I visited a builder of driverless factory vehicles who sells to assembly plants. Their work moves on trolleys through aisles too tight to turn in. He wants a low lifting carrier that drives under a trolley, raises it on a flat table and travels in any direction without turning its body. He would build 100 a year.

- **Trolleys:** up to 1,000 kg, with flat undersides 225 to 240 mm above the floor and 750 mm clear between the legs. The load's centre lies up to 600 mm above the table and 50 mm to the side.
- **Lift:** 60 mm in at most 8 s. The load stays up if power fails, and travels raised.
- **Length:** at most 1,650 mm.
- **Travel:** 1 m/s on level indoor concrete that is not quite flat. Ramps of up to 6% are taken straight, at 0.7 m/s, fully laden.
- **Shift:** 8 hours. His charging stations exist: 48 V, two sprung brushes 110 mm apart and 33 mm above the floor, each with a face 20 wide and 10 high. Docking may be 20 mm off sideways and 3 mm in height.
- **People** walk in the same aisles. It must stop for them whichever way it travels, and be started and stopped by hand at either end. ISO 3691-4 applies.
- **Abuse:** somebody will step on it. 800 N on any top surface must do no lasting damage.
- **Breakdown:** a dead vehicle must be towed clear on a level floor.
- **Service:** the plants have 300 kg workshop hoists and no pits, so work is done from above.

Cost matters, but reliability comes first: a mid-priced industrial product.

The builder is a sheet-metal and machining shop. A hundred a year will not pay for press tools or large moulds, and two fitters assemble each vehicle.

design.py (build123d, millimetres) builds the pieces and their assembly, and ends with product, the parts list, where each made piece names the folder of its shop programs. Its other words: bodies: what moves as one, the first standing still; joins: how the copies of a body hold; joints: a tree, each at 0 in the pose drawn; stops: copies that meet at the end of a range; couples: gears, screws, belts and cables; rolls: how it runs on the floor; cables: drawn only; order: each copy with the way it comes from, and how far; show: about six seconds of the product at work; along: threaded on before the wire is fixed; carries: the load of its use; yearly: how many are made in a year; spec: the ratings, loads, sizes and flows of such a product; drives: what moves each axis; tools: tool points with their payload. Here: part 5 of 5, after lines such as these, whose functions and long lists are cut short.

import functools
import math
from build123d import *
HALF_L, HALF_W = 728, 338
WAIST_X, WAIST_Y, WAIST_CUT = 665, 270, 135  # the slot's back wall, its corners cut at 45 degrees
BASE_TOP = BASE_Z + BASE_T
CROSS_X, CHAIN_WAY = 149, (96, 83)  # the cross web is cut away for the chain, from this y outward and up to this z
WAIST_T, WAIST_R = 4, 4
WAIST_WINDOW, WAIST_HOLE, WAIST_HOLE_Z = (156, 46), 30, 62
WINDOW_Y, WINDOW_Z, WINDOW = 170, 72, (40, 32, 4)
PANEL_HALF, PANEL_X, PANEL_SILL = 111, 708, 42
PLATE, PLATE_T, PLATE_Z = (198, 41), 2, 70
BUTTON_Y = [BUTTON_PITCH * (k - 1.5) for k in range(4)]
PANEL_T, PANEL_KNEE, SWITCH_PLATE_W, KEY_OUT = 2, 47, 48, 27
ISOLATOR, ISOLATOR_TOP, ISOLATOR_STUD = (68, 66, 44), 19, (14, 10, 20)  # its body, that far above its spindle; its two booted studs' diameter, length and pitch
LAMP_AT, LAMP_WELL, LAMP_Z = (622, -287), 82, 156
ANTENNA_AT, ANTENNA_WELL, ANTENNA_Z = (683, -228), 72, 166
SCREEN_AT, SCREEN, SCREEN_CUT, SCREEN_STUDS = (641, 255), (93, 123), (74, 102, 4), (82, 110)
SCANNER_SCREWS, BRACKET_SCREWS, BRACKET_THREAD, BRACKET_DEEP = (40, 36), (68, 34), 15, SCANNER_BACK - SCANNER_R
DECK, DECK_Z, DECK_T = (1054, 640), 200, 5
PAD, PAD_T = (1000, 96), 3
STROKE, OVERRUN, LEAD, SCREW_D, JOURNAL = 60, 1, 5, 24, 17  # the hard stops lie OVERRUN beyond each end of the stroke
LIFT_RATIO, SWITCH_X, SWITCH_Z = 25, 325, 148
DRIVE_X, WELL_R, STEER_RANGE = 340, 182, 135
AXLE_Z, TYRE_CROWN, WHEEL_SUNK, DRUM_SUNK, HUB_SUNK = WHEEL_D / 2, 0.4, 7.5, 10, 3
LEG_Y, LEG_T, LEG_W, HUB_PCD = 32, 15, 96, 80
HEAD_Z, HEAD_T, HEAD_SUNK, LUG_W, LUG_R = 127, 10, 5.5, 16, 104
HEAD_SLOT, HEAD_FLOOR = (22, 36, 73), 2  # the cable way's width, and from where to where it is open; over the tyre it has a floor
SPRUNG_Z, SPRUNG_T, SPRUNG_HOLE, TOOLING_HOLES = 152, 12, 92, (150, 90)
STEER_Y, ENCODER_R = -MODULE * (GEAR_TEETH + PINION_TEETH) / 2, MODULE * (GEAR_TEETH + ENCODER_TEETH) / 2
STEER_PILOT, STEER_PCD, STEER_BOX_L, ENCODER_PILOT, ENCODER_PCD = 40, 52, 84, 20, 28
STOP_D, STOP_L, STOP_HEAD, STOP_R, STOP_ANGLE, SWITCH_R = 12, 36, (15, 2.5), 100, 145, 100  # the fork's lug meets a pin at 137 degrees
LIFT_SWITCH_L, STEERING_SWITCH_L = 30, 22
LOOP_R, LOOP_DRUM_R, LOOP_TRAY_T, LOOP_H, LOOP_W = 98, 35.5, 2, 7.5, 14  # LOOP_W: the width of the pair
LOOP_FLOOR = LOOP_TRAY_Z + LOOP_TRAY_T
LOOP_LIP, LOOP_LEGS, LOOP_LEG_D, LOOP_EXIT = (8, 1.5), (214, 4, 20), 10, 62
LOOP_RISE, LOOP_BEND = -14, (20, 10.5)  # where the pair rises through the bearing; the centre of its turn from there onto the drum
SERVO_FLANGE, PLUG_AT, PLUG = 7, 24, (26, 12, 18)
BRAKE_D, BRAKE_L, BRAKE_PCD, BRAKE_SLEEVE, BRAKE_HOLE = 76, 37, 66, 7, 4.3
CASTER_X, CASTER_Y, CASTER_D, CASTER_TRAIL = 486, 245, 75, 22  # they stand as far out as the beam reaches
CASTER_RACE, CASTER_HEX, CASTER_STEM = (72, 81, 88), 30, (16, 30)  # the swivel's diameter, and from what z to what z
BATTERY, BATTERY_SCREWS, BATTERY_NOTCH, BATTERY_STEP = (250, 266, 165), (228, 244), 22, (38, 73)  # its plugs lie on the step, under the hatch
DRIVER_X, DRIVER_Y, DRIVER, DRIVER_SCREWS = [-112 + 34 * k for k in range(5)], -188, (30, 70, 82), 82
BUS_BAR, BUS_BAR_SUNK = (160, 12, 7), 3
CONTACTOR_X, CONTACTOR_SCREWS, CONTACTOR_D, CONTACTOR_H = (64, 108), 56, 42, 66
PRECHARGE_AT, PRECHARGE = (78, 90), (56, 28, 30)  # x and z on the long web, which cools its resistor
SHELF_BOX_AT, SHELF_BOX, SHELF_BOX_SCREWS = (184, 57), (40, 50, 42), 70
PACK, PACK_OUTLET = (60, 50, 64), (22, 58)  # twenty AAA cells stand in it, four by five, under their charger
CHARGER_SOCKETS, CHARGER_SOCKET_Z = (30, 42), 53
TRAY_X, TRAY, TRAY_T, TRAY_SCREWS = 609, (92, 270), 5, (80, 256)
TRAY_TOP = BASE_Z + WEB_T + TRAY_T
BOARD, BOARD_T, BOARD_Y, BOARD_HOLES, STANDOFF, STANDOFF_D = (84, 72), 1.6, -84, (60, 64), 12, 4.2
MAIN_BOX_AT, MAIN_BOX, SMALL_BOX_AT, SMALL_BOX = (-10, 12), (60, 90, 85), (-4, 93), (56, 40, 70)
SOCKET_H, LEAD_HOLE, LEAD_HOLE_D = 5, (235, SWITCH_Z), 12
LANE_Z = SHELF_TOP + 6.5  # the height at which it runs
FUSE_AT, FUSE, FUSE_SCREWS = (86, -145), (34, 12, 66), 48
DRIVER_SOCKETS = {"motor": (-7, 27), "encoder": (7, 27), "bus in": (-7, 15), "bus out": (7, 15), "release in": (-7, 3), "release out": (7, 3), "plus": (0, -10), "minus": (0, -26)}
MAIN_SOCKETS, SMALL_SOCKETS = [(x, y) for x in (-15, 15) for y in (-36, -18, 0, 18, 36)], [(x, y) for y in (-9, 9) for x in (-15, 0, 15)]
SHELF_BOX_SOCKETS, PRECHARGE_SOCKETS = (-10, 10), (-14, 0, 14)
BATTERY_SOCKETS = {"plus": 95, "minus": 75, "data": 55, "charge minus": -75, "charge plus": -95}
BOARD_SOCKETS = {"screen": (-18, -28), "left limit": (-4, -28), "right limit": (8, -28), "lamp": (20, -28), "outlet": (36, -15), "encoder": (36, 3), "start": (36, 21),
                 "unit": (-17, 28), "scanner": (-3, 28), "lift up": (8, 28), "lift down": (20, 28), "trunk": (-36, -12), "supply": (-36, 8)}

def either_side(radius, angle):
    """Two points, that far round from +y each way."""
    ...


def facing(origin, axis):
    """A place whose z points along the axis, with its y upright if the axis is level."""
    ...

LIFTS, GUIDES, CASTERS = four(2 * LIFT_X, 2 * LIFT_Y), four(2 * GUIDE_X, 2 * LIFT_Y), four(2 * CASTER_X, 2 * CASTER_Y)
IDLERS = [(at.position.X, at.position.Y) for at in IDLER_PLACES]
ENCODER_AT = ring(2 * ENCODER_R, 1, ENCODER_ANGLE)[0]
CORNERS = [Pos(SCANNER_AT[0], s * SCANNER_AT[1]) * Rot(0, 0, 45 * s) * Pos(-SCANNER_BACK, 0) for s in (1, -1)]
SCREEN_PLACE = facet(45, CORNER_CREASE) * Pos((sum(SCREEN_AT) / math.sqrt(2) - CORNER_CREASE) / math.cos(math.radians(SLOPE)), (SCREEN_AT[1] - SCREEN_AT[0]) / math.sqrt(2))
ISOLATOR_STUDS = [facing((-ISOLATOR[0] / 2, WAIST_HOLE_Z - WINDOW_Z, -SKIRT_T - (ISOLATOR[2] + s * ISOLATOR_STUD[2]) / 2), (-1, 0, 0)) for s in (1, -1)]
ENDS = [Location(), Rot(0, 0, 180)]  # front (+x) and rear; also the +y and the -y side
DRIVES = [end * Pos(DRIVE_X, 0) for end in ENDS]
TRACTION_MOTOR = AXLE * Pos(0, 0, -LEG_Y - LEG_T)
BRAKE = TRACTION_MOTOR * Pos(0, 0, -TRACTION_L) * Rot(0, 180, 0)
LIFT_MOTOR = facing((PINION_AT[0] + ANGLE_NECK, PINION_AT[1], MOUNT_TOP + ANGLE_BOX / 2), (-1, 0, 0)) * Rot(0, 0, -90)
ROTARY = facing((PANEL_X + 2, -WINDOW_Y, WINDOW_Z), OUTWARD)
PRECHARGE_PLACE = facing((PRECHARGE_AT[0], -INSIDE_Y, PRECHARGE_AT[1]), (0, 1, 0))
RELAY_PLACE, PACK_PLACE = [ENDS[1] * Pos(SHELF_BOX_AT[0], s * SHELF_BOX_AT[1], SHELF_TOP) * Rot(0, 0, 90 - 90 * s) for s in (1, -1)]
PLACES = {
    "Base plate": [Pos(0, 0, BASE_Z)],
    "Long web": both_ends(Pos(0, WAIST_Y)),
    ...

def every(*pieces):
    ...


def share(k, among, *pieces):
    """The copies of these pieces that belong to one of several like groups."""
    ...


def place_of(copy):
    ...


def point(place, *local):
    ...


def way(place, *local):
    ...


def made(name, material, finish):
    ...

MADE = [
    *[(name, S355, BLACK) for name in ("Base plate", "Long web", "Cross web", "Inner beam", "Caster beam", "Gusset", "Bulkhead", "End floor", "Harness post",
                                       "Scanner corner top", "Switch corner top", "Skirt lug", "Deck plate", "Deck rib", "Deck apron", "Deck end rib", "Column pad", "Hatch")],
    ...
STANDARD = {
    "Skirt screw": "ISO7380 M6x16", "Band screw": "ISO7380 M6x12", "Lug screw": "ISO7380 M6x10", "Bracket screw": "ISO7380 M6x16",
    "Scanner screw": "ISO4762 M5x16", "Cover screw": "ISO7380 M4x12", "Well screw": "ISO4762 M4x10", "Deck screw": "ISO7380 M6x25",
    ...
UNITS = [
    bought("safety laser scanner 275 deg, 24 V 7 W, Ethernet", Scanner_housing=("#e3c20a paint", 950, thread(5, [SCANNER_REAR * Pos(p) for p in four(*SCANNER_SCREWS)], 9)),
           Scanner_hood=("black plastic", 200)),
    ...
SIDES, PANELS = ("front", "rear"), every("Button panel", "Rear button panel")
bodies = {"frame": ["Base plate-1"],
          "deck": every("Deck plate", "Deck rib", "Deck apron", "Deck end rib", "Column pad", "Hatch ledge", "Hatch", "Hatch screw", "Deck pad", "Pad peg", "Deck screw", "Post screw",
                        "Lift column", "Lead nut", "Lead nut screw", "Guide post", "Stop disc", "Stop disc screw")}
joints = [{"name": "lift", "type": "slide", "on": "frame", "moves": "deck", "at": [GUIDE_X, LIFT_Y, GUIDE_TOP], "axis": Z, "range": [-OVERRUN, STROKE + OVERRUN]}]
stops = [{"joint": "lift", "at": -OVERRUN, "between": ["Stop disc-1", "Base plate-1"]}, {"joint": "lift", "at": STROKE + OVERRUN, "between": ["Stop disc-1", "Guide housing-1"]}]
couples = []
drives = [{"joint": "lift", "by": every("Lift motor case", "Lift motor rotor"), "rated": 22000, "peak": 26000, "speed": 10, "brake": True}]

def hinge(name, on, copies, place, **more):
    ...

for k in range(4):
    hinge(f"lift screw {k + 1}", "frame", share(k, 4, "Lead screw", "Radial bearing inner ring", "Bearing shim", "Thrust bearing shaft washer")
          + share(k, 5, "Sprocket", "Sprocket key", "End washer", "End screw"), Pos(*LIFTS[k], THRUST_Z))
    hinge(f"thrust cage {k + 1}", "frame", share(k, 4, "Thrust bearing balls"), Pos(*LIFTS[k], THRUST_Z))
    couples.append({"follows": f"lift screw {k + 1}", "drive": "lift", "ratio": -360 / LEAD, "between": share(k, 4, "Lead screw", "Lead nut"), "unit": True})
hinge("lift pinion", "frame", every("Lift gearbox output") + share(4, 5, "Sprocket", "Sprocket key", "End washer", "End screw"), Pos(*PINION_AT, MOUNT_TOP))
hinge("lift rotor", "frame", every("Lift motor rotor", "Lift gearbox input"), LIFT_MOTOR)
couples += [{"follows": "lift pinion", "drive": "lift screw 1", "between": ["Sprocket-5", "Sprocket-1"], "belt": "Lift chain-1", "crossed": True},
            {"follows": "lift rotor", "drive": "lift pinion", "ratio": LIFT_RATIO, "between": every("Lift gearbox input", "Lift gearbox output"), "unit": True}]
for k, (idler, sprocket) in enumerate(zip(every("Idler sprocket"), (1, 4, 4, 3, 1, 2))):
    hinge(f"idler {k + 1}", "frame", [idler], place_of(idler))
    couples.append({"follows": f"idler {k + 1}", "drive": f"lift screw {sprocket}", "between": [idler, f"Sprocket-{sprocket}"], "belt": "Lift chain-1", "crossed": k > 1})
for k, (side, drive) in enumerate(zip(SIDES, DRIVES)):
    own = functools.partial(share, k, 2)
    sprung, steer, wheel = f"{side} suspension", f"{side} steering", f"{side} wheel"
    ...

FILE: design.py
for k, (x, y) in enumerate(CASTERS):
    hinge(f"caster {k + 1}", f"{SIDES[k // 2]} suspension", share(k, 4, "Caster fork"), Pos(x, y, CASTER_RACE[1]))
for k, copy in enumerate(every("Caster wheel")):
    (x, y), swivel = CASTERS[k // 2], f"caster {k // 2 + 1}"
    hinge(f"caster wheel {k + 1}", swivel, [copy], facing((x - CASTER_TRAIL, y, CASTER_D / 2), (0, 1, 0)))

# Joins. Welds are MAG fillets, stitched on long seams. Screws in the lift and the drives, and the casters' stems, are set with medium thread locker.
joins = []


def join(kind, these, those):
    """Each of these to its one of those, or all to a single one."""
    joins.extend([a, those[k * len(those) // len(these)], kind] for k, a in enumerate(these))


for k in range(2):
    own, webs = functools.partial(share, k, 2), every("Long web")[::1 - 2 * k]
    join("weld", own("Long web", "Cross web", "Gusset"), ["Base plate-1"])
    for web, gusset, cheek in zip(webs, own("Gusset"), own("Left pivot cheek", "Right pivot cheek")):
        join("weld", own("Cross web", "Inner beam", "Waist wall") + [gusset, cheek], [web])
    join("weld", own("Pivot lug"), own("Gusset"))
    join("weld", own("Left pivot cheek", "Right pivot cheek"), own("Gusset"))
    join("weld", own("Inner beam"), own("Cross web"))
    join("weld", own("Bulkhead"), own("Waist wall"))
    join("weld", own("Bulkhead", "Waist wall"), own("End floor"))
    join("weld", own("Bulkhead", "Waist wall"), own("Cover carrier"))
    for those in (2 * webs, own("Waist wall"), own("Bulkhead")):
        join("weld", own("Nose gusset"), those)
    join("weld", own("Top rail"), own("Long web"))
    join("weld", own("Towing plate"), own("Waist wall", "Long web"))
    join("weld", own("Scanner corner wall") + own("Skirt lug")[:2], own("Scanner corner top"))
    join("weld", own("Switch corner wall", "Switch plate") + own("Skirt lug")[2:4], own("Switch corner top"))
    join("weld", own("Skirt lug")[4:], own("Panel cheek"))
    join("weld", own("Panel cheek"), [PANELS[k]])
join("weld", every("Harness post"), every("Cross web") + ["Inner beam-1"])
join("weld", every("Tensioner lug"), ["Base plate-1"])
join("weld", every("Fork leg"), every("Fork head"))
join("weld", every("Deck rib", "Deck apron", "Deck end rib", "Column pad", "Hatch ledge"), ["Deck plate-1"])
join("weld", every("Hatch ledge"), every("Deck rib"))
join("rests", every("Cover support"), every("Cover carrier"))
join("rests", every("Deck pad"), ["Deck plate-1"])
join("glue", every("Pad peg"), every("Deck pad"))
join("tie", every("Harness tie"), every("Cable bridge"))
join("tie", every("Drum tie"), every("Loop drum"))
join("tie", every("Loop tie"), every("Loop tray"))
join("linked", every("Post tie"), every("Harness post"))
join("glue", every("Cover socket"), every("Front cover", "Rear cover"))
join("glue", every("Well insert"), every("Front cover"))
join("snap", every("Screw cap"), every("Cover socket"))
join("snap", every("Bearing circlip"), every("Screw housing"))
join("snap", every("Waist grommet"), every("Waist wall"))
join("snap", every("Web grommet"), every("Long web"))
join("overmould", every("Tyre"), every("Wheel ring"))
for these, those in (("Skirt nut", "Side skirt"), ("Band nut", "Side band"), ("Cover nut", "Cover carrier"), ("Standoff", "Electronics tray"),
                     ("Guide bush", "Guide housing"), ("Post wiper", "Guide housing"), ("Pivot bush", "Caster beam"), ("Steering stop pin", "Sprung plate"),
                     ("Fork dowel", "Fork head"), ("Gear dowel", "Gear hub"),
                     ("Radial bearing inner ring", "Lead screw")):  # k6 journals are drawn at their nominal size
    join("press", every(these), every(those))
join("press", every("Radial bearing outer ring")[::2], every("Screw housing"))  # the lower ones

# Order of assembly. In service: the hatch opens on battery and fuse; an end cover, and the support under it, on its board and units. Under the pads lie the hatch's six
# screws, the grease holes of the four columns, and the threads for four eye bolts, by which the vehicle is hoisted, or the deck alone once it is unscrewed.
ABOVE, BELOW = [0, 0, 1], [0, 0, -1]


def put(copies, direction=None, travel=220):
    return [{"put": copies, **({"from": direction, "travel": travel} if direction else {})}]


def axial(copies, travel=45, sign=1):
    """Screws, nuts and the like come along their own axes; those that share a direction go in one step."""
    ways = {copy: way(place_of(copy), 0, 0, sign) for copy in copies}
    return [{"put": [c for c in copies if ways[c] == w], "from": w, "travel": travel} for k, w in enumerate(ways.values()) if w not in list(ways.values())[:k]]


def group(name, steps, direction=None, travel=220):
    return [{"group": name, "steps": steps}, *put([f"@{name}"], direction, travel)]


def side_panel(k, panel, nuts, screws):
    own = functools.partial(share, k, 2)
    clinched = [{"put": own(nuts), "path": [way(ENDS[k], 0, 10, 0), [0, 0, -90]]}]
    return group(own(panel)[0].lower(), put(own(panel)) + clinched, way(ENDS[k], 0, 1, 0), 120) + [
        {"put": [copy], "path": [way(place_of(copy), 0, 0, 250), [0, 0, -200 if abs(place_of(copy).position.X) > CROSS_X and panel == "Side skirt" else 200]]} for copy in own(screws)]


order = put(["Base plate-1"]) + put(every("Long web", "Tensioner lug"), ABOVE) + put(every("Cross web", "Gusset"), ABOVE)
order += put(every("Inner beam", "Pivot lug", "Left pivot cheek", "Right pivot cheek"), ABOVE) + put(every("Harness post"), ABOVE)
order += axial(every("Towing plate")[1::2], 40)  # those at the sides
for k, end in enumerate(ENDS):
    own = functools.partial(share, k, 2)
    order += group(f"{SIDES[k]} nose", put(own("End floor")) + put(own("Waist wall"), way(end, 1, 0, 0)) + axial(own("Towing plate")[:1], 40) + put(own("Bulkhead"), ABOVE) + put(own("Cover carrier"), ABOVE), way(end, 1, 0, 0))
    # The wall's ends are welded from both sides first; then the upper gussets and the lower ones, each from below and round its toe.
    order += [{"put": share(2 * k + n, 4, "Nose gusset"), "path": [way(end, -40, 0, 0), [0, 0, -140]]} for n in range(2)]
order += put(every("Top rail"), ABOVE) + axial(every("Waist grommet", "Web grommet"), 100)
order += [{"put": [copy], "path": [way(place_of(copy), 0, 0, 5), [0, 0, 60]]} for copy in every("Cover nut")]

for k, (side, end) in enumerate(zip(SIDES, ENDS)):
    own, out, back = functools.partial(share, k, 2), way(end, 1, 0, 0), way(end, -1, 0, 0)
    order += side_panel(k, "Side skirt", "Skirt nut", "Skirt screw")
    lugs, screws = own("Skirt lug"), own("Lug screw")
    order += group(f"{side} scanner corner", put(own("Scanner corner top")) + put(lugs[:2], BELOW, 50) + put(own("Scanner corner wall"), BELOW, 100), way(end, 1, 1, 0), 250)
    if k:
        switch = axial(every("Release socket body"), 80) + axial(every("Release socket nut"), 50)
    else:
        switch = [{"put": every("Rotary switch body"), "path": [way(end, -9, 0, 0), [0, 0, -90]]}] + axial(every("Rotary switch nut")) + axial(every("Rotary switch knob"))
    order += group(f"{side} switch corner", put(own("Switch corner top")) + put(lugs[2:4] + own("Switch plate"), BELOW, 60) + put(own("Switch corner wall"), BELOW, 100)
                   + switch, way(end, 1, -1, 0), 250)
    order += group(f"{side} scanner", put(own("Scanner housing", "Scanner hood")) + axial(own("Scanner bracket"), 80, -1) + axial(own("Scanner screw"), 60), BELOW, 150)
    order += axial(screws[:4] + own("Bracket screw"), 250)
    controls = [step for unit in (("Start button body", "Start button cap"), ("Reset button body", "Reset button cap"), ("Mode selector body", "Mode selector key"),
                                  ("Emergency stop body", "Emergency stop head")) for step in put(own(*unit), out, 80)]
    order += group(f"{side} button panel", put([PANELS[k]]) + put(own("Panel cheek"), BELOW, 100) + put(lugs[4:], back, 30) + put(own("Button plate"), out, 40)
                   + controls + axial(own("Control nut"), 70), out, 100)
    order += axial(screws[4:], 250)
order += [{"put": every("Charging block", "Charging contact"), "path": [[-WAIST_T - 1, 0, 0], [0, 0, -60]]}] + axial(every("Charger screw"), 250)

order += axial(every("Precharge module"), 150) + axial(every("Precharge screw"), 150)
for k in range(4):
    own = functools.partial(share, k, 4)
    lower, upper = zip(own("Radial bearing outer ring"), own("Radial bearing inner ring"))
    order += group(f"screw housing {k + 1}", put(own("Screw housing")) + put(list(lower), BELOW, 30) + put(own("Bearing circlip"), BELOW, 20)
                   + put(own("Thrust bearing housing washer", "Thrust bearing balls", "Thrust bearing shaft washer"), ABOVE, 40)
                   + put(own("Bearing shim")[:1], ABOVE, 30), ABOVE)
    order += axial(own("Screw housing screw"), 180)
    # The upper bearing is pressed onto the screw by its inner ring. The screw then goes into the lower one against an anvil from below, whose sprung pilot centres the shim.
    order += group(f"lift column {k + 1}", put(own("Lead screw", "Lead nut")) + put(own("Lift column"), ABOVE, 130) + axial(own("Lead nut screw"), 90)
                   + axial(share(k, 5, "Sprocket key"), 40) + put(share(k, 5, "Sprocket"), BELOW, 70)
                   + put(own("Bearing shim")[1:], BELOW, 50) + put(list(upper), BELOW, 50), ABOVE)
    order += put(share(k, 5, "End washer"), BELOW, 30) + axial(share(k, 5, "End screw"))
    order += group(f"guide {k + 1}", put(own("Guide housing")) + put(own("Guide bush")[:1], ABOVE, 80) + put(own("Guide bush")[1:], ABOVE, 40) + put(own("Post wiper"), ABOVE, 20)
                   + group(f"post {k + 1}", put(own("Guide post")) + put(own("Stop disc"), BELOW, 30) + axial(own("Stop disc screw")), BELOW), ABOVE)
    order += axial(own("Guide housing screw"), 180)
order += axial(every("Lift switch"), 90) + axial(every("Lift switch nut"), 80)
for k in range(2):
    order += side_panel(k, "Side band", "Band nut", "Band screw")
for k, ((x, y), stud) in enumerate(zip(IDLERS, every("Idler stud", "Tensioner stud"))):
    own, draws = functools.partial(share, k, 6), stud.startswith("Tensioner")
    aside = [math.copysign(100, x), math.copysign(60, y) - y, 0] if abs(x) > CROSS_X else [25, 0, 0]  # out from under the shelf or web
    steps = put([stud]) + put(own("Idler inner ring", "Idler sprocket"), ABOVE, 30) + put(own("Idler washer"), ABOVE, 20)
    if draws:
        steps += axial(every("Draw rod"), 30) + axial(every("Draw nut")[:1], 50, -1)
    order += [{"group": f"idler {k + 1}", "steps": steps}, {"put": [f"@idler {k + 1}"], "path": [[0, 0, 12 if draws else 5], aside, [0, 0, 200]]}]
order += put(every("Idler lock washer", "Chain slider"), ABOVE) + put(every("Tensioner nut"), BELOW, 30) + axial(every("Idler screw", "Tensioner screw", "Slider screw"), 180)
order += [{"put": ["Draw nut-2"], "path": [[0, -18, 0], [-40, 0, 0], [0, 0, 200]]}]
order += group("lift gearmotor", put(every("Lift gearbox case", "Lift gearbox output", "Lift gearbox input")) + axial(["Sprocket key-5"], 80) + put(every("Motor bracket"), BELOW, 70)
               + axial(every("Lift gearbox screw"), 70) + put(["Sprocket-5"], BELOW, 70) + put(["End washer-5"], BELOW, 40) + axial(["End screw-5"])
               + axial(every("Lift motor case", "Lift motor rotor"), 60, -1) + axial(every("Lift motor screw"), 180), ABOVE)
order += axial(every("Motor bracket screw"), 150)
order += [{"put": ["Lift chain-1"], "in_place": "threaded"}]  # and closed with its connecting link
order += put(every("Charge relay", "Release pack"), ABOVE) + axial(every("Shelf screw"), 100)

for k, (side, drive) in enumerate(zip(SIDES, DRIVES)):
    own = functools.partial(share, k, 2)
    fork = put(own("Fork leg")) + put(own("Fork head"), ABOVE, 40) + put(own("Fork dowel"), ABOVE, 30)
    tyre = {"put": own("Tyre"), "in_place": "poured"}  # it is injection moulded over its ring
    order += group(f"{side} beam", put(own("Caster beam")) + axial(own("Pivot bush"), 20), ABOVE)
    order += put(own("Pivot shim"), ABOVE, 100) + axial(own("Pivot pin"), 90) + axial(own("Keeper washer"), 30) + axial(own("Keeper screw"), 30)
    for caster in (2 * k, 2 * k + 1):
        order += put(share(caster, 4, "Caster stem", "Caster fork", "Caster wheel"), BELOW, 140)
    order += axial(own("Caster nut"), 100) + put(own("Drive post"), ABOVE, 100)
    order += group(f"{side} drive", put(own("Sprung plate")) + put(own("Slewing bearing outer ring", "Slewing bearing inner ring"), BELOW, 40) + axial(own("Outer ring screw"))
                   + put(own("Steering stop pin"), ABOVE, 60) + group(f"{side} fork", fork, BELOW, 60) + axial(own("Fork head screw"), 140)
                   + axial(own("Hub gearbox case", "Hub gearbox drum", "Hub gearbox input"), 150) + axial(own("Hub gearbox screw"))
                   + axial(own("Traction motor case", "Traction motor rotor"), 80, -1) + axial(own("Traction motor screw"), 160)
                   + axial(own("Wheel brake body", "Wheel brake plate", "Wheel brake rotor"), 40) + axial(own("Wheel brake screw"), 60)
                   + group(f"{side} wheel", put(own("Wheel ring")) + [tyre], way(drive, 0, -1, 0), 200) + axial(own("Wheel screw"), 160)
                   + group(f"{side} steering gearmotor", put(own("Steering gearbox case", "Steering gearbox output", "Steering gearbox input"))
                           + put(own("Steering motor case", "Steering motor rotor"), BELOW, 60) + axial(own("Steering motor screw"), 100), BELOW)
                   + axial(own("Steering gearbox screw")) + put(own("Encoder body", "Encoder shaft"), BELOW, 80) + axial(own("Encoder screw"))
                   + put(own("Encoder gear"), ABOVE, 40) + axial(own("Encoder set screw"), 60)
                   + group(f"{side} hub", put(own("Gear hub")) + put(own("Gear dowel"), ABOVE, 30), ABOVE, 60) + put(own("Steering gear"), ABOVE, 60) + axial(own("Steering gear screw"))
                   + put(own("Steering pinion"), ABOVE, 40) + put(own("Pinion washer"), ABOVE, 30)
                   + axial(own("Pinion screw")) + axial(own("Steering switch"), 60) + axial(own("Steering switch nut"))
                   + put(own("Loop tray"), ABOVE, 40) + axial(own("Loop tray screw")) + put(own("Loop drum"), ABOVE, 40) + axial(own("Loop drum screw")), ABOVE)
    order += axial(own("Drive post screw"), 100) + put(own("Bogie stop"), ABOVE, 80) + axial(own("Bogie stop screw"), 80)

order += put(every("Cable bridge"), ABOVE, 100) + axial(every("Bridge screw"), 100)
order += put(every("Servo driver", "Contactor", "Fuse holder"), ABOVE) + axial(every("Foot screw"), 180) + put(every("Bus bar"), ABOVE) + axial(every("Bus bar screw"), 100)
order += put(every("Battery"), ABOVE) + axial(every("Battery screw"), 180)
for k, (side, units) in enumerate(zip(SIDES, (("Navigation computer", "Ethernet switch"), ("Safety PLC", "DC converter")))):
    own = functools.partial(share, k, 2)
    order += group(f"{side} tray", put(own("Electronics tray")) + put(own("Standoff"), BELOW, 30) + put(own("IO board"), ABOVE, 30) + axial(own("Board screw"))
                   + put(every(*units), ABOVE, 40) + axial(own("Unit screw"), 110), ABOVE) + axial(own("Tray screw"), 130)
order += [{"put": every("Harness tie", "Post tie", "Loop tie", "Drum tie"), "in_place": "tied"}]  # with the harness
order += group("deck", put(["Deck plate-1"]) + put(every("Column pad"), BELOW, 40) + put(every("Hatch ledge"), BELOW, 40)
               + put(every("Deck rib", "Deck apron"), BELOW, 80) + put(every("Deck end rib"), BELOW, 80), ABOVE, 100)
order += axial(every("Deck screw", "Post screw")) + put(["Hatch-1"], ABOVE, 20) + axial(every("Hatch screw"))
for k, side in enumerate(("left", "right")):
    order += group(f"{side} pad", put(share(k, 2, "Deck pad")) + put(share(k, 2, "Pad peg"), BELOW, 10), ABOVE, 20)
for k, (side, cover) in enumerate(zip(SIDES, every("Front cover", "Rear cover"))):
    own = functools.partial(share, k, 2)
    wells = put(every("Well insert"), BELOW, 70) + put(every("Signal lamp", "Antenna"), ABOVE, 60) + axial(every("Well screw")) if k == 0 else []
    order += put(own("Cover support"), ABOVE, 70)
    order += group(f"{side} cover", put([cover]) + [{"put": [copy], "path": [way(place_of(copy), 0, 0, -5), [0, 0, -60]]} for copy in own("Cover socket")] + axial(own("Screen case", "Screen glass")) + axial(own("Screen nut"), 60) + wells, ABOVE, 90)
    order += axial(own("Cover sleeve"), 20) + axial(own("Cover washer"), 20) + axial(own("Cover screw"), 25) + axial(own("Screw cap"), 20)

# Electrics
# 48 V rail: the battery (50 Ah, 80 A fuse) feeds the front rotary isolator, then two 100 A contactors in series, then the five drivers' link bars, all on 10 mm2.
#   The first contactor closes first. The precharge module then bridges the second with 22 ohm (2.6 A), and this closes once the drivers report 90% of the voltage.
#   Drivers (25 A, 60 A peak), from the rear: rear steering, rear wheel, front wheel, front steering, lift. Wheel motors draw 10 A (30 peak), steering motors
#   4 A (12), the lift motor 19 A (23). Lift and travel never run together: with the converter the battery gives 31 A at most, and 87 A for seconds.
#   Each motor has an orange power cable and a green encoder cable; those of wheels and lift carry the brake's pair from the driver's brake output.
#   The vehicle backs its two contact plates (40 A) against a station's sprung brushes. The plates reach the charging port through the charge relay, so they are
#   dead until the vehicle stands docked and the PLC closes it.
# 24 V rail, 5.6 A in all: the DC converter (8 A) is fed from behind the isolator through a 6.3 A fuse, and has two outputs.
#   One, 2.4 A, supplies the rear I/O board, and this the front one through the violet trunk. Each board supplies its scanner (0.3 A), screen (0.2 A) and steering
#   encoder, and reads the steering limits and the start button. The front one also supplies computer (0.83 A), Ethernet switch (0.13 A) and lamp (0.13 A), and
#   reads the lift switches; the rear one keeps the release pack charged. The antenna goes to the computer.
#   The other, 3.2 A, supplies the PLC (0.25 A), and through it the four coils (0.6 A) and, in the drive bus, the drivers' logic (0.6 A) and the three brakes (1.7 A).
# CAN: the trunk joins computer, PLC and steering encoders, and ends in 120 ohm on each board. The drive bus runs from the PLC through the drivers to the battery's BMS;
#   PLC and BMS end it. Both carry CANopen Safety.
# Safety: the PLC takes the scanners (safe Ethernet, blue), each panel's stop, reset and mode contacts (two channels each, yellow), each wheel's safe speed from its
#   driver and its angle from the safety encoder, and chooses the scanners' fields by them. It checks that angle against the steering motor's encoder, and stops
#   the vehicle if they differ by 2 degrees. At a field stop the motors ramp down at 1 m/s2, and only then lose their torque while the brakes close (SS1);
#   the contactors stay shut. A stop button ramps down in the same way, and opens both contactors 1.2 s later.
# Towing, on level floors: a switch on a 3 m lead plugs into the socket at the rear, and springs back when let go. While it is held, the release pack's own 24 V (1.25 A, for half an hour) reaches the two
#   wheel brakes, through diodes and past the drivers' outputs, with battery, drivers or PLC dead. The third contacts of both stop buttons lie in series with it
#   (yellow, 3.5), so either button closes the brakes. The drivers report the release, and give no torque meanwhile.
cables = []


def lead(d, colour, *route):
    """A cable along corners that are rounded to 3.2 diameters. A body's name in the route holds the corners after it, and a number is the next corner's radius."""
    body, radius, corners = "frame", 0, []
    for item in route:
        if isinstance(item, str):
            body = item
        elif isinstance(item, float):
            radius = item
        else:
            corners.append((body, Vector(item), radius or 3.2 * d))
            radius = 0
    ways = [(b[1] - a[1]).normalized() for a, b in zip(corners, corners[1:])]
    through = [(*corners[0][:2], ways[0])]
    for (body, corner, radius), before, after in zip(corners[1:], ways, ways[1:]):
        back = radius * math.tan(math.radians(before.get_angle(after)) / 2)
        through += [(body, corner - before * back, before), (body, corner + after * back, after)]
    through.append((*corners[-1][:2], ways[-1]))
    cables.append({"d": d, "finish": f"{colour} rubber", "through": [[body, [round(v, 2) for v in at], [round(v, 4) for v in heading]] for body, at, heading in through]})


def seen(place, *route):
    """A route that is given in the coordinates of an end or a drive."""
    return [item if isinstance(item, (str, float)) else tuple(point(place, *item)) for item in route]


def rise(socket, z):
    return [socket, (*socket[:2], z)]


def drop(socket, z):
    return rise(socket, z)[::-1]


def lane(*points):
    return [(x, y, LANE_Z) for x, y in points]


def home(y, x, z, socket):
    """Out of a lane at x, up to a height of its own in the end bay, and down into a socket."""
    return [*lane((x, y)), *drop(socket, z)]


def driver(k, socket):
    u, v = DRIVER_SOCKETS[socket]
    return DRIVER_X[k] + u, DRIVER_Y + v, BASE_TOP + DRIVER[2] + SOCKET_H

def battery(socket, y):
    """Out of its socket, as far as y."""
    return lane((BATTERY_SOCKETS[socket], BATTERY_STEP[0] - BATTERY[1] / 2 - SOCKET_H), (BATTERY_SOCKETS[socket], y))


def shelf_box(place, k, y):
    """Out of a side socket, as far as y."""
    x, face, _ = point(place, SHELF_BOX_SOCKETS[k], SHELF_BOX[1] / 2 + SOCKET_H, 0)
    return lane((x, face), (x, y))


def board(socket):
    u, v = BOARD_SOCKETS[socket]
    return TRAY_X + u, BOARD_Y + v, TRAY_TOP - TRAY_T + STANDOFF + BOARD_T


def loop(u):
    """A wheel motor's cable, u beside the pair's middle, from its turn onto the drum to the tray's throat."""
    (bend, y), step = LOOP_BEND, 30
    route = [bend + u, (-u, y + bend + u, LOOP_Z), bend + u, (bend + 0.6 * (bend + u), y + bend + u, LOOP_Z)]
    for k in range(LOOP_STEPS):
        r, a = LOOP_FIRST + u + (LOOP_LAST - LOOP_FIRST) * (k + 0.5) / LOOP_STEPS, math.radians((LOOP_STEPS - k - 0.5) * step - 90)
        route += [0.97 * r, (r / math.cos(math.radians(step / 2)) * math.cos(a), r / math.cos(math.radians(step / 2)) * math.sin(a), LOOP_Z)]
    return route[:-1] + [(route[-1][0], -LOOP_LAST - u, LOOP_Z)]


MAIN = [(TRAY_X + MAIN_BOX_AT[0] + u, MAIN_BOX_AT[1] + v, TRAY_TOP + MAIN_BOX[2] + SOCKET_H) for u, v in MAIN_SOCKETS]
SMALL = [(TRAY_X + SMALL_BOX_AT[0] + u, SMALL_BOX_AT[1] + v, TRAY_TOP + SMALL_BOX[2] + SOCKET_H) for u, v in SMALL_SOCKETS]
REAR, SWITCH_CORNER = ENDS[1], CORNERS[1] * Pos(0, 0, WAIST_HOLE_Z)
LOOP_Z, LOOP_FIRST, LOOP_LAST, LOOP_STEPS = LOOP_FLOOR + LOOP_W / 4, LOOP_DRUM_R + LOOP_W / 2, LOOP_R - LOOP_W / 2 - 0.5, 28
DUCT_X, STACK_Y = CROSS_X - 5, DRIVER_Y + DRIVER_SOCKETS["motor"][1]  # no cable crosses the battery
(SECOND, FIRST), POLE_Y, LINK_Y, POLE_Z = CONTACTOR_X, DRIVER_Y - 10, DRIVER_Y + 10, BASE_TOP + CONTACTOR_H
(PLUS_BAR, MINUS_BAR), BAR_END = [point(at, 0, 0, BUS_BAR[2] / 2) for at in PLACES["Bus bar"]], DRIVER_X[2] + BUS_BAR[0] / 2
MODULE_SOCKETS = sorted(tuple(point(PRECHARGE_PLACE, x, 0, PRECHARGE[2] + SOCKET_H)) for x in PRECHARGE_SOCKETS)
STUDS = [point(ROTARY * at, 0, 0, ISOLATOR_STUD[1]) for at in ISOLATOR_STUDS]
PANEL_BACK, WALL_X = PANEL_X + PLATE_T - 42, WAIST_X - WAIST_T - 7
RELEASE_TERMINALS = [(PANEL_BACK + x, -WINDOW_Y - 10, WINDOW_Z) for x in (6, 16)]


def to_switch(u, out, terminal):
    """Down from the lane, through the waist at u beside the grommet's middle, that far out, and round into the side of a switch."""
    (x, y, z), turn = point(SWITCH_CORNER, -24, u, 0), point(SWITCH_CORNER, out, u, 0)
    return [*lane((x, y)), (x, y, z), turn, (terminal[0], turn[1], terminal[2]), terminal]


def to_charger(y, z):
    return [(638, y, z), (638, y, CHARGER_SOCKET_Z), (WAIST_X - WAIST_T, y, CHARGER_SOCKET_Z)]


# 48 V
lead(7, "red", *battery("plus", -151), *lane((240, -151), (280, -161), (480, -161)), *to_switch(5, 54, STUDS[0]))
lead(7, "red", *rise((FIRST, POLE_Y, POLE_Z), LANE_Z), *lane((145, POLE_Y), (180, -178), (500, -178)), *to_switch(-5, 54, STUDS[1]))
lead(7, "red", (FIRST - 4, LINK_Y, POLE_Z - 3.5), (SECOND + 4, LINK_Y, POLE_Z - 3.5))
lead(7, "red", *rise((SECOND, POLE_Y, POLE_Z), PLUS_BAR[2]), (BAR_END, *PLUS_BAR[1:]))
lead(7, "black", *battery("minus", -165), (BATTERY_SOCKETS["minus"], *MINUS_BAR[1:]), (BAR_END, *MINUS_BAR[1:]))
lead(2.5, "red", MODULE_SOCKETS[0], (SECOND, POLE_Y - 4, PRECHARGE_AT[1]))
lead(2.5, "red", MODULE_SOCKETS[1], (PRECHARGE_AT[0], -215, PRECHARGE_AT[1]), (PRECHARGE_AT[0], -192, POLE_Z - 8.5), (SECOND + 3, LINK_Y - 3, POLE_Z - 8.5))
lead(7, "red", *battery("charge plus", -140), *shelf_box(RELAY_PLACE, 0, -140)[::-1])
lead(7, "red", *shelf_box(RELAY_PLACE, 1, -147.5), *seen(REAR, *lane((572, 147.5)), (638, 100, 170), *to_charger(CHARGER_SOCKETS[1], 170)))
lead(7, "black", *battery("charge minus", -148), *seen(REAR, *lane((140, 148), (180, 155.5), (575, 155.5)), (638, 110, 178), *to_charger(CHARGER_SOCKETS[0], 178)))
(x, y), z = FUSE_AT, POLE_Z - 5
lead(3.5, "red", (FIRST + 4, POLE_Y, z), (128, POLE_Y, z), (128, y, z), (x + FUSE[0] / 2, y, z))
lead(3.5, "red", (x - FUSE[0] / 2, y, z), (-138, y, z), *seen(REAR, *lane((138, 162)), *home(162, 580, 122, SMALL[3])))
lead(3.5, "black", *rise((-95, MINUS_BAR[1], MINUS_BAR[2] + BUS_BAR[2] / 2), LANE_Z), *seen(REAR, *lane((190, 173)), *home(173, 599, 123, SMALL[2])))

# Drive bus, coils and brake release
lead(5, "violet", *rise(driver(0, "bus in"), LANE_Z), *seen(REAR, *lane((150, 173), (180, 167.5)), *home(167.5, 601, 154, MAIN[4])))
for k in range(4):
    lead(3, "violet", *rise(driver(k, "bus out"), 126), *drop(driver(k + 1, "bus in"), 126))
lead(3, "violet", *battery("data", driver(4, "bus out")[1]), *drop(driver(4, "bus out"), LANE_Z))
lead(4, "yellow", (SECOND - 9, DRIVER_Y - 19, 60), (SECOND - 9, -225, 60), *lane((SECOND - 9, -225), (-110, -225)), *seen(REAR, *lane((205, 178)), *home(178, 610, 156, MAIN[2])))
lead(3, "yellow", (SECOND + CONTACTOR_D / 2, DRIVER_Y, 60), (FIRST - CONTACTOR_D / 2, DRIVER_Y, 60))
lead(2.5, "yellow", MODULE_SOCKETS[2], (MODULE_SOCKETS[2][0], -214, PRECHARGE_AT[1]), (MODULE_SOCKETS[2][0], -214, 70), (MODULE_SOCKETS[2][0], DRIVER_Y - 13.5, 70))
relay, pack = point(RELAY_PLACE, 0, 0, SHELF_BOX[2] + SOCKET_H), point(PACK_PLACE, PACK_OUTLET[0], -PACK[1] / 2 - SOCKET_H, PACK_OUTLET[1])
lead(3, "yellow", *rise(relay, 187), *seen(REAR, (SHELF_BOX_AT[0], 110, 187), (230, 170, 152), *lane((280, 182.5)), *home(182.5, 613, 169, MAIN[7])))
lead(4, "grey", pack, (pack[0], 19, pack[2]), (-DUCT_X, 3, pack[2]), (-DUCT_X, -10, pack[2]), (-DUCT_X, -35, 166), (-DUCT_X, -150, 166), *drop(driver(1, "release in"), 166))
lead(3, "grey", *rise(driver(1, "release out"), 126), *drop(driver(2, "release in"), 126))
lead(4, "grey", *shelf_box(PACK_PLACE, 0, 154.5), *seen(REAR, *lane((574, -154.5)), *to_switch(-4, 30, RELEASE_TERMINALS[1])[1:]))
lead(3.5, "yellow", *seen(REAR, *to_switch(4, 30, RELEASE_TERMINALS[0])[:0:-1], (WALL_X, -105, 63), (WALL_X, BUTTON_Y[3], 63), (PANEL_BACK, BUTTON_Y[3], 63)))
lead(3, "grey", *shelf_box(PACK_PLACE, 1, 159), *seen(REAR, *home(-159, 588, 164, board("outlet"))))

# Motors. Their cables run one over another along the posts: u beside the plug's middle, and their heights at the front and at the rear.
for k, (side, drive) in enumerate(zip(SIDES, DRIVES)):
    for socket, d, colour, u, heights in (("motor", 7, "orange", 3.5, (174, 153.5)), ("encoder", 5, "green", -3.5, (167, 160))):
        plug, top, z, y = (-u, LEG_Y + LEG_T + PLUG_AT, AXLE_Z + 30 + PLUG[1]), driver(2 - k, socket), heights[k], LOOP_LAST + u
        channel = HEAD_Z + HEAD_FLOOR + LOOP_W / 4
        steered = seen(drive, *rise(plug, channel), (-u, LOOP_RISE, channel), (-u, LOOP_RISE, LOOP_Z), *loop(u)[:4])
        onward = [(-DUCT_X, y, z), (-DUCT_X, -142 - u, z)] if k else [(222 + u, STACK_Y, z)]
        lead(d, colour, f"{side} steering", *steered, f"{side} suspension", *seen(drive, *loop(u)[4:], (-LOOP_EXIT - 22 + u, -y, LOOP_Z)), "frame", *onward, *drop(top, z))
    brake = [BRAKE * Rot(0, 0, 30) * Pos(r, 0, 21) for r in (BRAKE_D / 2, BRAKE_D / 2 + 9)] + [TRACTION_MOTOR * Pos(x, 36, z) for x, z in ((-36, -70), (-8, -48), (-8, -PLUG_AT - PLUG[2] / 2))]
    lead(2.5, "red", f"{side} steering", *[point(drive * at) for at in brake])
    for socket, d, colour, u, heights in (("motor", 6, "orange", 6, (160.5, 141.5)), ("encoder", 4, "green", -6, (154.5, 147))):
        plug, top, z = point(drive, u, STEER_Y - 36 - u / 2.2, SPRUNG_Z - STEER_BOX_L - PLUG_AT + PLUG[2] / 2), driver(3 - 3 * k, socket), heights[k]
        onward = [(-DUCT_X, plug[1], z), (-DUCT_X, -130, z)] if k else [(260, plug[1], z), (225, STACK_Y, z)]
        lead(d, colour, f"{side} suspension", *rise(plug, z), "frame", *onward, *drop(top, z))
for socket, d, colour, u, z in (("motor", 8, "orange", -6, 147.5), ("encoder", 5, "green", 6, 140)):
    x, y, low = point(LIFT_MOTOR, u, 40 + PLUG[1] / 2, -PLUG_AT - PLUG[2] / 2)
    lead(d, colour, (x, y, low), (65, y, low), (108, y, z), (DUCT_X, y, z), (DUCT_X, STACK_Y, z), *drop(driver(4, socket), z))

# Each end
LIMIT_TAIL, LIMIT_Z = HEAD_Z + HEAD_T + 1 + STEERING_SWITCH_L, 171
for k, (side, end) in enumerate(zip(SIDES, ENDS)):
    sprung, (x, y) = f"{side} suspension", (DRIVE_X + ENCODER_AT[0], ENCODER_AT[1])
    (left, back), (right, _) = [(DRIVE_X + u, v) for u, v in either_side(SWITCH_R, STEER_RANGE)]
    power, data = [seen(CORNERS[0], (BRACKET_DEEP - 16, 0, WAIST_HOLE_Z + up), (-inward, 0, WAIST_HOLE_Z + up)) for up, inward in ((-4, 24), (4, 18))]
    scanner, screen = [MAIN[9], MAIN[1]] if k else [SMALL[0], SMALL[5]]
    behind = lambda v: seen(SCREEN_PLACE, (1 - SCREEN_CUT[0] / 2, v, -12), (-65, v, -12))
    for d, colour, route in (
            (3, "grey", [(PANEL_BACK + 12, BUTTON_Y[0], PLATE_Z), *drop(board("start"), PLATE_Z)]),
            *[(3, "yellow", [(PANEL_BACK + 18, BUTTON_Y[n] + 10, PLATE_Z), (PANEL_BACK + 18, BUTTON_Y[n + 1] - 10, PLATE_Z)]) for n in (1, 2)],
            (5, "violet", [sprung, *lane((x + 18, y), (x + 45, y)), "frame", *lane((500, 132)), *home(132, 602, 134, board("encoder"))]),
            (3, "grey", [sprung, *rise((left, back, LIMIT_TAIL), LIMIT_Z), (left, -145.5, LIMIT_Z), "frame", *lane((440, -145.5)), *home(-145.5, 571, 79, board("left limit"))]),
            (3, "grey", [sprung, *rise((right, back, LIMIT_TAIL), LIMIT_Z), (right, -150, LIMIT_Z), (left, -150, LIMIT_Z), "frame", *lane((440, -150)), *home(-150, 579, 82, board("right limit"))]),
            (4, "grey", [power[0], *rise(power[1], 173), *drop(board("scanner"), 173)]),
            (5, "blue", [data[0], *rise(data[1], 155), *drop(scanner, 155)]),
            (5, "blue", [*behind(-25), *drop(screen, 157)]),
            (3, "grey", [*behind(-19), (566, 154, 156), *drop(board("screen"), 156)]),
            (5, "violet", [*rise(board("unit"), 147), *drop(MAIN[0], 147)])):
        lead(d, colour, *seen(end, *route))

STOP_BUTTON = [(PANEL_BACK, BUTTON_Y[3], PLATE_Z), (648, BUTTON_Y[3], PLATE_Z)]
lead(4, "grey", *seen(Pos(*LAMP_AT, LAMP_Z + 6), (0, (LAMP_WELL - 3) / 2, 0), (0, 90, 0)), *drop(board("lamp"), LAMP_Z + 6))
lead(3, "black", *seen(Pos(*ANTENNA_AT, ANTENNA_Z + 6), (0, (ANTENNA_WELL - 5) / 2, 0), (0, 80, 0)), *drop(MAIN[5], ANTENNA_Z + 6))
lead(5, "blue", *rise(MAIN[3], 141), *drop(SMALL[1], 141))
lead(3, "grey", *rise(board("outlet"), 141), *drop(SMALL[2], 141))
for copy, socket, u, x, z in zip(every("Lift switch"), ("lift up", "lift down"), (-2, 2), (568, 591), (186, 161)):
    tail = point(place_of(copy), 0, 0, LIFT_SWITCH_L)
    outside = [(tail[0], 304 - 1.5 * u, SWITCH_Z), (LEAD_HOLE[0] + u, 304 - 1.5 * u, SWITCH_Z), (LEAD_HOLE[0] + u, 161 + u, SWITCH_Z)]
    lead(3, "grey", tail, *outside, *lane((285, 161 + u)), *home(161 + u, x, z, board(socket)))
lead(5, "yellow", *seen(REAR, STOP_BUTTON[0], *rise(STOP_BUTTON[1], 144), *drop(MAIN[8], 144)))
lead(5, "grey", *seen(REAR, *rise(SMALL[5], 180), *drop(board("supply"), 180)))
lead(4, "grey", *seen(REAR, *rise(SMALL[1], 134), *drop(MAIN[3], 134)))

# From end to end, outboard of the lift's motor
along = lambda y, x, outboard: lane((x, y), (x, outboard), (-x, outboard), (-x, y))
lead(6, "violet", *home(180.5, 624, 181, board("trunk"))[::-1], *along(180.5, 203, 256), *seen(REAR, *lane((568, -180.5)), (598, -180.5, 158), *drop(board("trunk"), 158)))
lead(5, "blue", *home(174.2, 607, 147, SMALL[3])[::-1], *along(174.2, 197, 250), *seen(REAR, *home(-174.2, 622, 159, MAIN[6])))
lead(5, "yellow", STOP_BUTTON[0], *rise(STOP_BUTTON[1], 103), *lane((589, 168.5)), *along(168.5, 191.5, 244.5), *seen(REAR, *home(-168.5, 612, 138, MAIN[5])))
front_stop, rear_stop = [[(PANEL_BACK, BUTTON_Y[3] + v, PLATE_Z + 4), (WALL_X, BUTTON_Y[3] + v, PLATE_Z + 4)] for v in (6, -6)]
lead(3.5, "yellow", *front_stop, (WALL_X, 120, PLATE_Z + 4), (577, 144, PLATE_Z + 4), *lane((577, 144), (548, 144), (520, 154.5)), *along(154.5, 186, 239)[:3],
     *seen(REAR, *lane((186, -163.5), (592, -163.5)), (WALL_X, -120, 100), *rear_stop[::-1]))

SIDEWAYS = {**{f"{side} steering": 90 for side in SIDES}, **{f"caster {k + 1}": 90 for k in range(4)}}
product = {
    "name": "Low-profile omnidirectional lifting AGV",
    "yearly": 100,
    "pieces": {**{name: entry for piece in MADE for name, entry in made(*piece).items()}, **{name: {"bought": size} for name, size in STANDARD.items()},
               **{name: entry for unit in UNITS for name, entry in unit.items()}},
    "bodies": bodies, "joins": joins, "joints": joints, "stops": stops, "couples": couples, "drives": drives, "cables": cables, "order": order,
    "rolls": {"along": [1, 0, 0], "wheels": [*[[f"{side} wheel", f"Tyre-{k + 1}"] for k, side in enumerate(SIDES)],
                                             *[[f"caster wheel {k + 1}", copy] for k, copy in enumerate(every("Caster wheel"))]]},
    "tools": [{"on": "Deck plate-1", "at": [0, 0, DECK_Z + DECK_T + PAD_T], "payload_kg": 1000}],
    "carries": [{"on": every("Deck pad"), "newtons": 9810}],
    "show": [{"move": {"roll": 400}, "seconds": 1.5}, {"move": {"lift": STROKE}, "seconds": 1.5}, {"move": SIDEWAYS, "seconds": 1},
             {"move": dict.fromkeys(SIDEWAYS, 0), "seconds": 1}, {"move": {"roll": 800}, "seconds": 1.5}, {"move": {"lift": 0}, "seconds": 1}],
    "spec": {"size": [2 * (PANEL_X + PLATE_T + KEY_OUT), 2 * HALF_W, DECK_Z + DECK_T + PAD_T], "grams": 230000, "volts": 48, "watts": 1000, "run_hours": 8,
             "work": [{"drive": "lift", "by": "motor", "out": "lift", "travel": STROKE, "newtons": 10400, "rated": 22000}]},
}
